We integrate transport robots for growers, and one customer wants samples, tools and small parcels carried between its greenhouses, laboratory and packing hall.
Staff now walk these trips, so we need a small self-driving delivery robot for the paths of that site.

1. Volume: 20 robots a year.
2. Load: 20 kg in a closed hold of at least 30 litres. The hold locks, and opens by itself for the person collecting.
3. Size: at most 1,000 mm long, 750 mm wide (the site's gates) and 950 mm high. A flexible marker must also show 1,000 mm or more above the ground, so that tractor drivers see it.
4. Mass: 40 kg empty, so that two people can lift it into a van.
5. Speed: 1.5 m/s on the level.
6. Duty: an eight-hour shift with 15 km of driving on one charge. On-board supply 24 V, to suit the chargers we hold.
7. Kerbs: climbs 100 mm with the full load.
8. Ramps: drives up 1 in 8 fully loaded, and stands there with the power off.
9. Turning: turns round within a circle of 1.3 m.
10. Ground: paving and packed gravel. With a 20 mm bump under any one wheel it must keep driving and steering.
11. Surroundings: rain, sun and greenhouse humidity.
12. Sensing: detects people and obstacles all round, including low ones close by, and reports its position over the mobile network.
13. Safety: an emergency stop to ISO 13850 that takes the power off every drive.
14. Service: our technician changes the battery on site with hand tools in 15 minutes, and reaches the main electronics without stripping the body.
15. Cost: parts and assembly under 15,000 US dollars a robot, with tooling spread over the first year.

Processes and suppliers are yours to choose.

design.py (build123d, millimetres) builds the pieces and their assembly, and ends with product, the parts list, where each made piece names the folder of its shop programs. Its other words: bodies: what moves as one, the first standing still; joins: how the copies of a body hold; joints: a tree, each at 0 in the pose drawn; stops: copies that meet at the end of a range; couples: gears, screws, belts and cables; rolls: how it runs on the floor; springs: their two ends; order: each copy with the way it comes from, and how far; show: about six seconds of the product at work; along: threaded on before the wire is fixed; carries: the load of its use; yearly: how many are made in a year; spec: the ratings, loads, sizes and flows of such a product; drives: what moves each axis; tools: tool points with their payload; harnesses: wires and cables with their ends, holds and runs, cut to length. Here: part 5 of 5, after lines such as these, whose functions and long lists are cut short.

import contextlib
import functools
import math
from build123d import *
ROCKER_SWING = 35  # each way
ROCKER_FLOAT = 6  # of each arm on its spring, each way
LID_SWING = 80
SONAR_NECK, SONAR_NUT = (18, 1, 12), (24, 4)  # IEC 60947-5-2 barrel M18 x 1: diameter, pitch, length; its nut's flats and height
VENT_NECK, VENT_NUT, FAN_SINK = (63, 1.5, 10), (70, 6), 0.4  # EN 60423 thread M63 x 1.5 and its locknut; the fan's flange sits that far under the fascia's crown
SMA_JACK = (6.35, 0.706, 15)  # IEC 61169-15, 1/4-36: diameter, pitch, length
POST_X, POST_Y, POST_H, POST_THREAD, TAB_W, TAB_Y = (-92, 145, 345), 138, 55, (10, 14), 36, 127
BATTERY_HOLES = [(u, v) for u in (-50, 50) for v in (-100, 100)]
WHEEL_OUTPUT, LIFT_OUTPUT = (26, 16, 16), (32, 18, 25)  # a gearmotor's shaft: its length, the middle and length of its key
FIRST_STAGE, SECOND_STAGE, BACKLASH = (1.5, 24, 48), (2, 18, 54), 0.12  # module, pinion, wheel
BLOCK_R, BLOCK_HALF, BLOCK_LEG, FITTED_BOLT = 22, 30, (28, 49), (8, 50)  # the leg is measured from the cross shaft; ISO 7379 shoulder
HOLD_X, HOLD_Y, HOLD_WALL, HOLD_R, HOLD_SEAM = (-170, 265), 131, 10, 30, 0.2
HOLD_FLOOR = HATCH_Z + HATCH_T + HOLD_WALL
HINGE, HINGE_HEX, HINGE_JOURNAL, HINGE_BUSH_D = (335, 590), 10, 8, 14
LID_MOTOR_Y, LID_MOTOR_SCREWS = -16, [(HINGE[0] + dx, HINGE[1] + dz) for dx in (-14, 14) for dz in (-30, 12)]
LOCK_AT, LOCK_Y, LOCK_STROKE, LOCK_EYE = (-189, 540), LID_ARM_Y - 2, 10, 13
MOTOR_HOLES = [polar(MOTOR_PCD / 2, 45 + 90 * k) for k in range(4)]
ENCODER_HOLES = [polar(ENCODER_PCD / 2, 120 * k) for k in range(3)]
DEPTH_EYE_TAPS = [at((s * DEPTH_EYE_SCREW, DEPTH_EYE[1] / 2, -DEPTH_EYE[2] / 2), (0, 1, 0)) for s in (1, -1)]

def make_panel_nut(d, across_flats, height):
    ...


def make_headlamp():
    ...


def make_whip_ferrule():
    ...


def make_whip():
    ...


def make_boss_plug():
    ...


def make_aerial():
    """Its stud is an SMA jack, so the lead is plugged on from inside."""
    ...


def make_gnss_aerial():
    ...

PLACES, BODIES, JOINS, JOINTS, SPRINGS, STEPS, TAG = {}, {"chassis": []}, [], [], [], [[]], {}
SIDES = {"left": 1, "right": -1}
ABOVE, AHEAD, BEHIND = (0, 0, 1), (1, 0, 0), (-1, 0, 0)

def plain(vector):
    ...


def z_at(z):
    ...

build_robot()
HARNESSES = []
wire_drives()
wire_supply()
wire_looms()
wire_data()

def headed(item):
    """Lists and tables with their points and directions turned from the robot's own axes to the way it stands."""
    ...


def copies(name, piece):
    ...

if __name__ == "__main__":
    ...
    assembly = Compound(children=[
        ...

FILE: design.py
        *copies("Headlamp", make_headlamp()),  # Headlamp
        *copies("Panel nut", make_panel_nut(22, 26, 4)),  # Panel nut
        *copies("Sonar nut", make_panel_nut(SONAR_NECK[0], *SONAR_NUT)),  # Sonar nut
        *copies("Vent nut", make_panel_nut(VENT_NECK[0], *VENT_NUT)),  # Vent nut
        *copies("Whip", make_whip()),  # Whip
        *copies("Whip ferrule", make_whip_ferrule()),  # Whip ferrule
        *copies("Boss plug", make_boss_plug()),  # Boss plug
        *copies("Aerial", make_aerial()),  # Aerial
        *copies("GNSS aerial", make_gnss_aerial()),  # GNSS aerial
    ])


def made(name, material, finish=None):
    return {name: {"folder": name.lower().replace(" ", "_"), "material": material, "finish": finish or material}}


def unit(name, material, finish, grams, threads=None, **more):
    return {"bought": name, "material": material, "finish": finish, "grams": grams, **({"threads": threads} if threads else {}), **more}


def thread(male, d, pitch, point, z0, z1):
    return {"male": male, "d": d, "pitch": pitch, "from": [*point, z0], "to": [*point, z1]}


def tapped(d, points, z0, z1):
    return [thread(False, d, {3: 0.5, 4: 0.7, 5: 0.8, 6: 1}[d], p, z0, z1) for p in points]


WHITE, GREY, BLACK, ANODISED = "#ececee paint", "#8c8a82 paint", "#262628 paint", "#2c2c2e anodised"
NECK = [thread(True, 22, 1, (0, 0), 0, -12)]
SONAR_THREAD, VENT_THREAD = ([thread(True, d, pitch, (0, 0), 0, -length)] for d, pitch, length in (SONAR_NECK, VENT_NECK))
JACK_THREAD = [thread(True, *SMA_JACK[:2], (0, 0), 0, -SMA_JACK[2])]
FRONT_GEARMOTOR = "brushless planetary gear motor 24 V 100 W, 20:1, 160 rpm, 4.5 N m, Hall encoder"
MIDDLE_GEARMOTOR = "brushless planetary gear motor 24 V 200 W, 90 mm flat motor, 20:1, 160 rpm, 9 N m, Hall encoder, spring brake"
ROCKER_GEARMOTOR = "brushless planetary gear motor 24 V 100 W, 100:1, 30 rpm, 20 N m (30 peak), Hall encoder, spring brake"
LID_GEARMOTOR = "worm gear motor 24 V 5 rpm, 8 N m, self-locking, with 11 N m slip clutch, Hall encoder on its hollow 10 mm hexagon output"
ANGLE_ENCODER = "absolute magnetic angle encoder 36 mm, 5 V, 6 mm shaft"
SOLENOID_LOCK = "solenoid bolt actuator 12 V 8 W, stroke 10, spring return, with Hall sensor"
LIDAR = "16-line lidar 90 x 72, 9 W, power over Ethernet"
OLDHAM = "Oldham coupling 26 x 45, steel hubs with keyed 12 bores, greased bronze disc, 11 N m (22 peak), takes 0.8 mm and 2 degrees"
REAR_BEARING = "double-row angular contact ball bearing 3303-2RS, 17 x 47 x 22.2"
WHIP = "glass-fibre whip pole 590 mm with M6 ferrule"
WHEELS = [f"{side} {kind} wheel" for side in SIDES for kind in ("front", "middle", "rear")]
SECOND_RATIO, FIRST_RATIO = -SECOND_STAGE[2] / SECOND_STAGE[1], -FIRST_STAGE[2] / FIRST_STAGE[1]

product = {
    "name": "Six-wheeled delivery robot",
    "yearly": 20,
    "pieces": {
        **made("Left panel", "ABS", WHITE),
        **made("Right panel", "ABS", WHITE),
        **made("Left pane", "PC", "#1c1b1a plastic"),
        **made("Right pane", "PC", "#1c1b1a plastic"),
        **made("Left light bar", "PA12", "white plastic"),
        **made("Right light bar", "PA12", "white plastic"),
        **made("Screw well", "PA12", "black plastic"),
        **made("Skin lug", "PA12", "black plastic"),
        **made("Fascia lug", "PA12", "black plastic"),
        **made("Lid lug", "PA12", "black plastic"),
        **made("Side camera seat", "PA12", "black plastic"),
        **made("Rear camera seat", "PA12", "black plastic"),
        **made("Rear skin", "ABS", GREY),
        **made("Rear pane", "PC", "#3c3a38 plastic"),
        **made("Lid skin", "ABS", GREY),
        **made("Cowl", "ABS", GREY),
        **made("Fascia", "ABS", GREY),
        **made("Front pane", "PC", "#1c1b1a plastic"),
        **made("Tub", "ABS", BLACK),
        **made("Battery door", "aluminium 5052-H32", ANODISED),
        **made("Door gasket", "rubber EPDM", "black rubber"),
        **made("Nose", "ABS", BLACK),
        **made("Tub pad", "ABS", "black plastic"),
        **made("Arch", "PA12", WHITE),
        **made("Hoop", "structural steel S355", BLACK),
        **made("Whip boss", "acetal (POM)", "white plastic"),
        **made("Whip bezel", "aluminium 6061-T6", "polished aluminium"),
        **made("Chassis frame", "aluminium 5052-H32"),
        **made("Cross tie", "aluminium 5052-H32"),
        **made("Motor mount", "aluminium 6061-T6"),
        **made("Middle mount", "aluminium 6061-T6"),
        **made("Cross block", "aluminium 6061-T6"),
        **made("Drive block", "aluminium 6061-T6"),
        **made("Lift mount", "aluminium 6061-T6"),
        **made("Rocker seat", "aluminium 6061-T6", ANODISED),
        **made("Pivot spacer", "aluminium 6061-T6"),
        **made("Hollow pivot", "alloy steel 42CrMo4", "blackened steel"),
        **made("Rocker arm", "aluminium 6061-T6", ANODISED),
        **made("Rear carrier", "aluminium 6061-T6", ANODISED),
        **made("Arm cover", "aluminium 5052-H32", ANODISED),
        **made("Arm gasket", "rubber NBR", "black rubber"),
        **made("Front shaft", "alloy steel 42CrMo4", "blackened steel"),
        **made("Middle shaft", "alloy steel 42CrMo4", "blackened steel"),
        **made("Rear shaft", "alloy steel 42CrMo4", "blackened steel"),
        **made("Front housing", "aluminium 6061-T6", ANODISED),
        **made("Pivot gear", "case-hardening steel 16MnCr5"),
        **made("Cross pinion", "case-hardening steel 16MnCr5"),
        **made("Cross gear", "case-hardening steel 16MnCr5"),
        **made("Motor pinion", "case-hardening steel 16MnCr5"),
        **made("Encoder gear", "acetal (POM)", "white plastic"),
        **made("Cross shaft", "alloy steel 42CrMo4", "blackened steel"),
        **made("Pinion spacer", "aluminium 6061-T6"),
        **made("Encoder plate", "aluminium 5052-H32"),
        **made("Electronics tray", "aluminium 5052-H32"),
        **made("Wheel hub", "aluminium 6061-T6", ANODISED),
        **made("Rim half", "aluminium 6061-T6", ANODISED),
        **made("Spoke star", "aluminium 5052-H32", ANODISED),
        **made("Omni star", "aluminium 5052-H32", ANODISED),
        **made("Wheel cap", "PA12", WHITE),
        **made("Omni cap", "PA12", WHITE),
        **made("End collar", "aluminium 6061-T6", ANODISED),
        **made("Omni core", "aluminium 5052-H32", ANODISED),
        **made("Omni cheek", "aluminium 5052-H32", ANODISED),
        **made("Side frame", "aluminium 5052-H32"),
        **made("Deck", "aluminium 5052-H32"),
        **made("Bulkhead", "aluminium 5052-H32"),
        **made("Tail beam", "aluminium 5052-H32"),
        **made("Arch beam", "aluminium 5052-H32"),
        **made("Camera bracket", "aluminium 5052-H32"),
        **made("Cargo liner", "foam", "dark grey foam"),
        **made("Liner floor", "foam", "dark grey foam"),
        **made("Lid seal", "foam", "black foam"),
        **made("Lid arm", "aluminium 5052-H32"),
        **made("Lid pan", "aluminium 5052-H32"),
        **made("Hatch", "aluminium 5052-H32"),
        **made("Hatch gasket", "rubber EPDM", "black rubber"),
        **made("Hinge shaft", "stainless steel 303"),
        **made("Hinge bush", "acetal (POM)", "black plastic"),
        **made("Lid motor bracket", "aluminium 5052-H32"),
        **made("Power board", "FR4", "green plastic"),
        **made("Body board", "FR4", "green plastic"),
        **made("Light board", "FR4", "white plastic"),
        **made("Rocker hub", "alloy steel 42CrMo4", "blackened steel"),
        **made("Spring cheek", "spring steel", "blackened steel"),
        **made("Rocker spring", "spring steel", "blackened steel"),
        "Cap screw M3x10": {"bought": "ISO4762 M3x10"},
        "Cap screw M5x14": {"bought": "ISO4762 M5x14"},
        "Cap screw M5x16": {"bought": "ISO4762 M5x16"},
        "Cap screw M5x20": {"bought": "ISO4762 M5x20"},
        "Cap screw M6x12": {"bought": "ISO4762 M6x12"},
        "Cap screw M6x16": {"bought": "ISO4762 M6x16"},
        "Cap screw M6x50": {"bought": "ISO4762 M6x50"},
        "Button screw M3x6": {"bought": "ISO7380 M3x6"},
        "Button screw M3x8": {"bought": "ISO7380 M3x8"},
        "Button screw M4x6": {"bought": "ISO7380 M4x6"},
        "Button screw M4x8": {"bought": "ISO7380 M4x8"},
        "Button screw M4x10": {"bought": "ISO7380 M4x10", "finish": "black zinc steel"},
        "Button screw M4x12": {"bought": "ISO7380 M4x12", "finish": "black zinc steel"},
        "Button screw M5x10": {"bought": "ISO7380 M5x10"},
        "Button screw M5x16": {"bought": "ISO7380 M5x16", "finish": "black zinc steel"},
        "Button screw M5x20": {"bought": "ISO7380 M5x20", "finish": "black zinc steel"},
        "Button screw M6x16": {"bought": "ISO7380 M6x16"},
        "Button screw M6x30": {"bought": "ISO7380 M6x30", "finish": "black zinc steel"},
        "Countersunk screw M5x12": {"bought": "ISO10642 M5x12"},
        "End bolt": {"bought": "ISO10642 M6x25", "finish": "black zinc steel"},
        "Grub screw": {"bought": "ISO4026 M4x8"},
        "Jack screw": {"bought": "ISO4026 M4x12", "finish": "black zinc steel"},
        "Fitted bolt": unit("shoulder screw ISO 7379, 8 x 50, M6", "alloy steel", "blackened steel", 26, [thread(True, 6, 1, (0, 0), -FITTED_BOLT[1], -FITTED_BOLT[1] - 11)]),
        "Tapping screw 2.9x6.5": {"bought": "TAPPING 2.9x6.5"},
        "Tapping screw 2.9x9.5": {"bought": "TAPPING 2.9x9.5"},
        "Tapping screw 2.9x13": {"bought": "TAPPING 2.9x13"},
        "Tapping screw 3.9x13": {"bought": "TAPPING 3.9x13"},
        "Clinch nut M3": {"bought": "CLINCH M3"},
        "Clinch nut M4": {"bought": "CLINCH M4"},
        "Clinch nut M5": {"bought": "CLINCH M5"},
        "Clinch nut M6": {"bought": "CLINCH M6"},
        "Rivet 3x6": {"bought": "RIVET 3x6"},
        "Rivet 4x4": {"bought": "RIVET 4x4"},
        "Rivet 4x5": {"bought": "RIVET 4x5"},
        "Rivet 4x6": {"bought": "RIVET 4x6"},
        "Rivet 4x15": {"bought": "RIVET 4x15"},
        "Standoff": {"bought": "STANDOFF M3x8"},
        "Body post": unit("hexagon spacer M6 x 55, male and female, 10 across flats", "aluminium", "aluminium", 12,
                          [thread(True, 6, 1, (0, 0), 0, -POST_THREAD[0]), *tapped(6, [(0, 0)], POST_H, POST_H - POST_THREAD[1])]),
        "Roller pin": unit("hardened dowel pin ISO 8734, 3 m6 x 26", "hardened steel", "ground steel", 1.4),
        "Pivot dowel": unit("hardened dowel pin ISO 8734, 5 m6 x 16", "hardened steel", "ground steel", 2.4),
        "Stop pin": unit("hardened pull-out dowel pin ISO 8735, 8 m6 x 35", "hardened steel", "ground steel", 12.5),
        "Motor coupling hub": unit(OLDHAM, "steel", "blackened steel", 56),
        "Coupling disc": unit(OLDHAM, "bronze", "bronze", 20),
        "Wheel coupling hub": unit(OLDHAM, "steel", "blackened steel", 56),
        "Grommet": unit("rubber grommet for a 35 mm hole, 35 x 28, 2 mm panel", "rubber", "black rubber", 5.3, flexible=True),
        "Left edge seal": unit("soft EPDM foam edge profile 10 x 11, self-adhesive, cut 1490 long", "foam", "black foam", 12),
        "Left hoop seal": unit("EPDM foam tape 36 x 6, self-adhesive, cut 75 long and slit", "foam", "black foam", 2),
        "Right edge seal": unit("soft EPDM foam edge profile 10 x 11, self-adhesive, cut 1490 long", "foam", "black foam", 12),
        "Right hoop seal": unit("EPDM foam tape 36 x 6, self-adhesive, cut 75 long and slit", "foam", "black foam", 2),
        "Rear seam seal": unit("soft EPDM foam lip profile 19 x 6, self-adhesive, cut 286 long", "foam", "black foam", 3.5),
        "Front seam seal": unit("soft EPDM foam lip profile 19 x 6, self-adhesive, cut 286 long", "foam", "black foam", 3.5),
        "Nose seal": unit("soft EPDM foam lip profile 19 x 6, self-adhesive, cut 286 long", "foam", "black foam", 3.5),
        "Tail seal": unit("soft EPDM foam lip profile 19 x 6, self-adhesive, cut 286 long", "foam", "black foam", 3.5),
        "Cowl seal": unit("soft EPDM foam lip profile 25 x 6, self-adhesive, cut 286 long", "foam", "black foam", 4.5),
        "Bulkhead seal": unit("closed-cell EPDM foam bar 10 x 25, self-adhesive, cut 296 long", "foam", "black foam", 9),
        "Hull seal": unit("EPDM foam tape 16 x 4 with two rings 41 x 54, self-adhesive", "foam", "black foam", 4),
        "Seat seal": unit("EPDM foam ring 67 x 79 x 6, self-adhesive", "foam", "black foam", 1),
        "Boss seal": unit("EPDM foam ring 39 x 51 x 6, self-adhesive", "foam", "black foam", 1),
        "Washer M6": {"bought": "ISO7089 M6"},
        "Hinge clip": {"bought": "DIN6799 7"},
        "Tub washer": unit("EPDM sealing washer 5.3 x 14 x 1.5", "rubber EPDM", "black rubber", 0.3),
        "Left rim seal": unit("closed-cell EPDM foam cord 12 mm, cut 600 long", "foam", "black foam", 10.5),
        "Right rim seal": unit("closed-cell EPDM foam cord 12 mm, cut 600 long", "foam", "black foam", 10.5),
        "Aerial nut": unit("SMA panel nut 1/4-36", "brass", "brass", 0.5, [thread(False, *SMA_JACK[:2], (0, 0), 0, 2)]),
        "Key 4x16": unit("parallel key DIN6885 A 4 x 4 x 16, steel C45", "steel C45", "bright steel", 1.9),
        "Key 4x25": unit("parallel key DIN6885 A 4 x 4 x 25, steel C45", "steel C45", "bright steel", 3),
        "Key 5x16": unit("parallel key DIN6885 A 5 x 5 x 16, steel C45", "steel C45", "bright steel", 2.9),
        "Key 5x25": unit("parallel key DIN6885 A 5 x 5 x 25, steel C45", "steel C45", "bright steel", 4.7),
        "Key 8x18": unit("parallel key DIN6885 A 8 x 7 x 18, steel C45", "steel C45", "bright steel", 7),
        "Shaft circlip 15": unit("shaft circlip DIN 471 15 x 1, groove 14.3 x 1.1", "spring steel", "blackened spring steel", 0.7, flexible=True),
        "Shaft circlip 17": unit("shaft circlip DIN 471 17 x 1, groove 16.2 x 1.1", "spring steel", "blackened spring steel", 0.8, flexible=True),
        "Shaft circlip 40": unit("shaft circlip DIN 471 40 x 1.75, groove 37.5 x 1.85", "spring steel", "blackened spring steel", 6, flexible=True),
        "Bore circlip 35": unit("bore circlip DIN 472 35 x 1.5, groove 37 x 1.6", "spring steel", "blackened spring steel", 3.3, flexible=True),
        "Bore circlip 47": unit("bore circlip DIN 472 47 x 1.75, groove 49.5 x 1.85", "spring steel", "blackened spring steel", 6, flexible=True),
        "Bore circlip 62": unit("bore circlip DIN 472 62 x 2, groove 65 x 2.15", "spring steel", "blackened spring steel", 12, flexible=True),
        "Wheel bearing inner ring": {"bought": "BEARING 6003"},
        "Cross bearing inner ring": {"bought": "BEARING 6002"},
        "Pivot bearing inner ring": unit("ball bearing 6908-2RS, 40 x 62 x 12", "bearing steel", "ground steel", 38),
        "Rear bearing inner ring": unit(REAR_BEARING, "bearing steel", "ground steel", 55),
        "Wheel bearing outer ring": {"bought": "BEARING 6003"},
        "Cross bearing outer ring": {"bought": "BEARING 6002"},
        "Pivot bearing outer ring": unit("ball bearing 6908-2RS, 40 x 62 x 12", "bearing steel", "ground steel", 72),
        "Rear bearing outer ring": unit(REAR_BEARING, "bearing steel", "ground steel", 125),
        "Pivot seal": unit("greased lip seal VC 48-62-8, nbr", "rubber", "black rubber", 25),
        "Front seal": unit("greased lip seal VC 17-35-7, nbr", "rubber", "black rubber", 10),
        "Cover seal": unit("V-ring shaft seal VA 16, nbr, for a 17 shaft", "rubber", "black rubber", 0.6),
        "Pinion washer": unit("shaft end washer 4.3 x 18 x 1.5", "steel", "zinc steel", 2.8),
        "Stop rubber": unit("polyurethane buffer sleeve 8 x 12 x 13, 90 Shore A", "rubber", "black rubber", 1),
        "Pulley": unit("timing pulley HTD 5M, 30 teeth, 15 mm belt, bore 17, keyway", "aluminium", "aluminium", 76),
        "Belt": unit("toothed belt HTD 630-5M-15, high-power grade with glass cord, 15 N m on 30 teeth", "rubber", "black rubber", 37),
        "Front gearmotor": unit(FRONT_GEARMOTOR, "steel", "dark grey paint", 950, tapped(5, MOTOR_HOLES, 0, -12)),
        "Front gearmotor shaft": unit(FRONT_GEARMOTOR, "steel", "steel", 45, tapped(4, [(0, 0)], WHEEL_OUTPUT[0], WHEEL_OUTPUT[0] - 11)),
        "Middle gearmotor": unit(MIDDLE_GEARMOTOR, "steel", "dark grey paint", 1450, tapped(5, MOTOR_HOLES, 0, -12)),
        "Middle gearmotor shaft": unit(MIDDLE_GEARMOTOR, "steel", "steel", 45, tapped(4, [(0, 0)], WHEEL_OUTPUT[0], WHEEL_OUTPUT[0] - 11)),
        "Rocker gearmotor": unit(ROCKER_GEARMOTOR, "steel", "dark grey paint", 1400, tapped(5, MOTOR_HOLES, 0, -12)),
        "Rocker gearmotor shaft": unit(ROCKER_GEARMOTOR, "steel", "steel", 45, tapped(4, [(0, 0)], LIFT_OUTPUT[0], LIFT_OUTPUT[0] - 11)),
        "Angle encoder": unit(ANGLE_ENCODER, "aluminium", "black paint", 55, tapped(3, ENCODER_HOLES, 0, -7)),
        "Angle encoder shaft": unit(ANGLE_ENCODER, "stainless steel", "steel", 7),
        "Tyre": unit("pneumatic tyre 200 x 50, smooth, with tube and bent valve, 50 kg at 2 bar", "rubber", "#353436 rubber", 380),
        "Omni roller": unit("omni wheel roller 18 x 20, polyurethane on a bronze bush, bore 3", "polyurethane", "#353436 plastic", 6),
        "Lid motor": unit(LID_GEARMOTOR, "steel and zinc", "zinc steel", 340, tapped(4, [(x - HINGE[0], z - HINGE[1]) for x, z in LID_MOTOR_SCREWS], 0, 8)),
        "Lid motor output": unit(LID_GEARMOTOR, "steel", "steel", 28),
        "Lock": unit(SOLENOID_LOCK, "steel", "zinc steel", 120),
        "Lock bolt": unit(SOLENOID_LOCK, "steel", "steel", 24),
        "Battery": unit("lithium-ion battery pack 25.2 V 28 Ah (7S8P), with 40 A BMS protection, thermistor and switch input", "lithium cells in a case", "blue plastic", 3400, tapped(5, BATTERY_HOLES, 0, 9)),
        "Motor controller": unit("brushless servo controller 24 V 10 A (25 A peak), CAN, Hall and analogue inputs, safe-torque-off input that also feeds its brake output", "aluminium", "black paint", 90),
        "Computer": unit("fanless computer 24 V 28 W with 4G, GNSS, IMU, CAN and PoE port", "aluminium", "dark grey paint", 900),
        "Lidar base": unit(LIDAR, "aluminium", "aluminium", 250, tapped(6, [(0, 0)], 0, 10)),
        "Lidar window": unit(LIDAR, "PC", "#2f7fb0 plastic", 250),
        "Lidar top": unit(LIDAR, "aluminium", "aluminium", 90),
        "Side sonar": unit("ultrasonic range sensor 5 V, sealed, M18 x 1, white", "ABS", "#e4e4e6 plastic", 12, SONAR_THREAD),
        "End sonar": unit("ultrasonic range sensor 5 V, sealed, M18 x 1, grey", "ABS", "#8c8a82 plastic", 12, SONAR_THREAD),
        "Sonar nut": unit("sensor nut M18 x 1", "PA6", "black plastic", 1.1, [thread(False, *SONAR_NECK[:2], (0, 0), 0, SONAR_NUT[1])]),
        "Camera": unit("USB bullet camera 720p, 16 mm, flanged, sealed, 5 V 1 W", "aluminium", "black paint", 15),
        "Depth camera": unit("USB stereo depth camera 90 x 25 x 25, 87 x 58 degrees, 5 V 2 W", "aluminium", "black paint", 72,
                             [{"male": False, "d": 3, "pitch": 0.5, "from": plain(tap.position), "to": plain((tap * z_at(-6)).position)} for tap in DEPTH_EYE_TAPS]),
        "Fan": unit("louvred filter fan 12 V 2 W, 25 m3/h, M63 x 1.5, IP54", "ABS", "black plastic", 60, VENT_THREAD),
        "Air inlet": unit("louvred filter vent M63 x 1.5, IP54", "ABS", "black plastic", 14, VENT_THREAD),
        "Vent nut": unit("locknut M63 x 1.5", "PA6", "black plastic", 8, [thread(False, *VENT_NECK[:2], (0, 0), 0, VENT_NUT[1])]),
        "Breather": unit("membrane breather plug for a 5 mm hole", "PA6", "#8c8a82 plastic", 0.3),
        "Tail lamp": unit("flat LED marker lamp 12 V 1 W, 16 x 136, self-adhesive", "PC", "#dcdcd8 plastic", 6),
        "Stop button": unit("emergency stop button 22 mm, 40 mm head, twist release, 1 NC, 24 V 4 A", "PC", "red plastic", 45, NECK),
        "Power button": unit("latching push switch 22 mm, 24 V 3 A, sealed", "PC", "steel", 25, NECK),
        "Charge socket": unit("charging socket 22 mm, 2 poles, 30 V 5 A, with cap", "PC", "black plastic", 22, NECK),
        "Headlamp": unit("LED headlamp 12 V 3 W for a 22 mm hole", "PC", "white plastic", 24, NECK),
        "Panel nut": unit("panel nut M22 x 1", "PA6", "black plastic", 1.5, [thread(False, 22, 1, (0, 0), 0, 4)]),
        "Whip": unit(WHIP, "glass fibre", "#4a4a48 plastic", 14),
        "Whip ferrule": unit(WHIP, "stainless steel", "chrome", 11, [thread(True, 6, 1, (0, 0), 0, -10)]),
        "Boss plug": unit("flush rubber plug for a 28 mm bore", "rubber", "black rubber", 2),
        "Aerial": unit("stub aerial 4G, 60 mm, on an SMA bulkhead jack", "TPE", "#353436 plastic", 12, JACK_THREAD),
        "GNSS aerial": unit("active GNSS patch aerial 44 mm, on an SMA bulkhead jack", "ABS", "black plastic", 35, JACK_THREAD),
    },
    "bodies": BODIES,
    "joins": JOINS,
    "joints": headed(JOINTS),
    "stops": [{"joint": f"{side} arm", "at": way * ROCKER_FLOAT, "between": [TAG[side, "hub"], TAG[side, "gear"]]} for side in SIDES for way in (-1, 1)],
    "springs": headed(SPRINGS),
    "couples": [
        {"follows": "cross shaft", "drive": "left rocker", "ratio": SECOND_RATIO, "between": [TAG["left", "pinion"], TAG["left", "gear"]]},
        {"follows": "right rocker", "drive": "cross shaft", "ratio": 1 / SECOND_RATIO, "between": [TAG["right", "gear"], TAG["right", "pinion"]]},
        {"follows": "rocker motor", "drive": "cross shaft", "ratio": FIRST_RATIO, "between": ["Motor pinion-1", "Cross gear-1"]},
        {"follows": "left encoder", "drive": "left rocker", "ratio": SECOND_RATIO, "between": [TAG["left", "encoder gear"], TAG["left", "gear"]]},
        *[{"follows": f"{side} rear wheel", "drive": f"{side} middle wheel", "between": [TAG[side, "rear", "pulley"], TAG[side, "middle", "pulley"]], "belt": TAG[side, "belt"]} for side in SIDES],
    ],
    "drives": [
        *[{"joint": f"{side} front wheel", "by": TAG[f"{side} front"], "rated": 4.5, "peak": 10, "speed": 960} for side in SIDES],
        *[{"joint": f"{side} middle wheel", "by": TAG[f"{side} middle"], "rated": 9, "peak": 15, "speed": 960, "brake": True} for side in SIDES],  # motor on the chassis, bearings in the rocker; the controller holds the peak to what the belt takes
        {"joint": "left rocker", "by": TAG["rocker"], "rated": 90, "peak": 160, "speed": 30, "brake": True},  # 16 and 28 N m at the gearmotor, through 6:1 at 94%
        {"joint": "lid", "by": ["Lid motor-1", "Lid motor output-1"], "rated": 8, "peak": 10, "speed": 30, "brake": True},  # its worm holds it
        {"joint": "lock", "by": ["Lock-1", "Lock bolt-1"], "rated": 5, "peak": 10, "speed": 100},
    ],
    "tools": [{"on": "Liner floor-1", "at": headed([sum(HOLD_X) / 2, 0, HOLD_FLOOR]), "payload_kg": 20}],
    "carries": [{"on": ["Liner floor-1"], "newtons": 200}],
    "rolls": {"along": headed([*AHEAD]), "wheels": [[wheel, *TAG[wheel, "tread"]] for wheel in WHEELS]},
    # Rails: BAT, 21 to 29.4 V from the pack, 31 A. DRIVES, from BAT by a 30 A fuse and two relays in series, 26.4 A. +24V, from BAT by a 5 A fuse, 3.4 A.
    #   RUN, from BAT by a 3 A fuse and both stop buttons, 1.5 A. +12V (2.1 A) and +5V (0.3 A) from the body board's converters.
    #   The power button works the pack's switch input; the charging socket has a diode and a 5 A fuse.
    # Four wheel motors and the rocker motor: each on its own fused controller ("supply", "phases"); their Hall encoders and spring brakes by "signals".
    #   Each controller limits what it draws to DRIVE_AMPS, so peak torque is there below 45% of full speed.
    # Rocker angle encoder: analogue input of the rocker's controller ("Encoder"). Lid motor with its encoder: the body board's bridge ("Lid motor").
    # Twelve sonars, side lights, tail lamps, headlamps, fan, the lock and its sensor: body board, by the five looms.
    # Three cameras, depth camera, both aerials and lidar: computer. Computer, body board and controllers share one CAN bus ("Trunk", "Computer supply").
    # Two stop buttons in series ("Fascia controls"): either opens RUN, which feeds both relay coils, the controllers' torque inputs and brake outputs, and the lid's bridge.
    #   The bridges are then off and the spring brakes take the motion. At a start ENABLE closes the first relay onto a precharge resistor, and BYPASS the second
    #   once BUS_SENSE shows the bus charged; a bus that is live too early shows a welded contact.
    "harnesses": headed(HARNESSES),
    "order": headed(STEPS[0]),
    "show": [
        {"move": {"roll": 500}, "seconds": 1.5},
        {"move": {"left arm": ROCKER_FLOAT}, "seconds": 0.4},
        {"move": {"left arm": 0, "right arm": ROCKER_FLOAT}, "seconds": 0.4},
        {"move": {"right arm": 0}, "seconds": 0.4},
        {"move": {"left rocker": ROCKER_SWING}, "seconds": 1.2},
        {"move": {"left rocker": 0}, "seconds": 1.2},
        {"move": {"lock": LOCK_STROKE}, "light": True, "seconds": 0.3},
        {"move": {"lid": LID_SWING}, "seconds": 2.7},
        {"move": {"lid": 0}, "seconds": 2.7},
        {"move": {"lock": 0}, "seconds": 0.3},
    ],
    "spec": {"grams": 40000, "volts": 24},
}
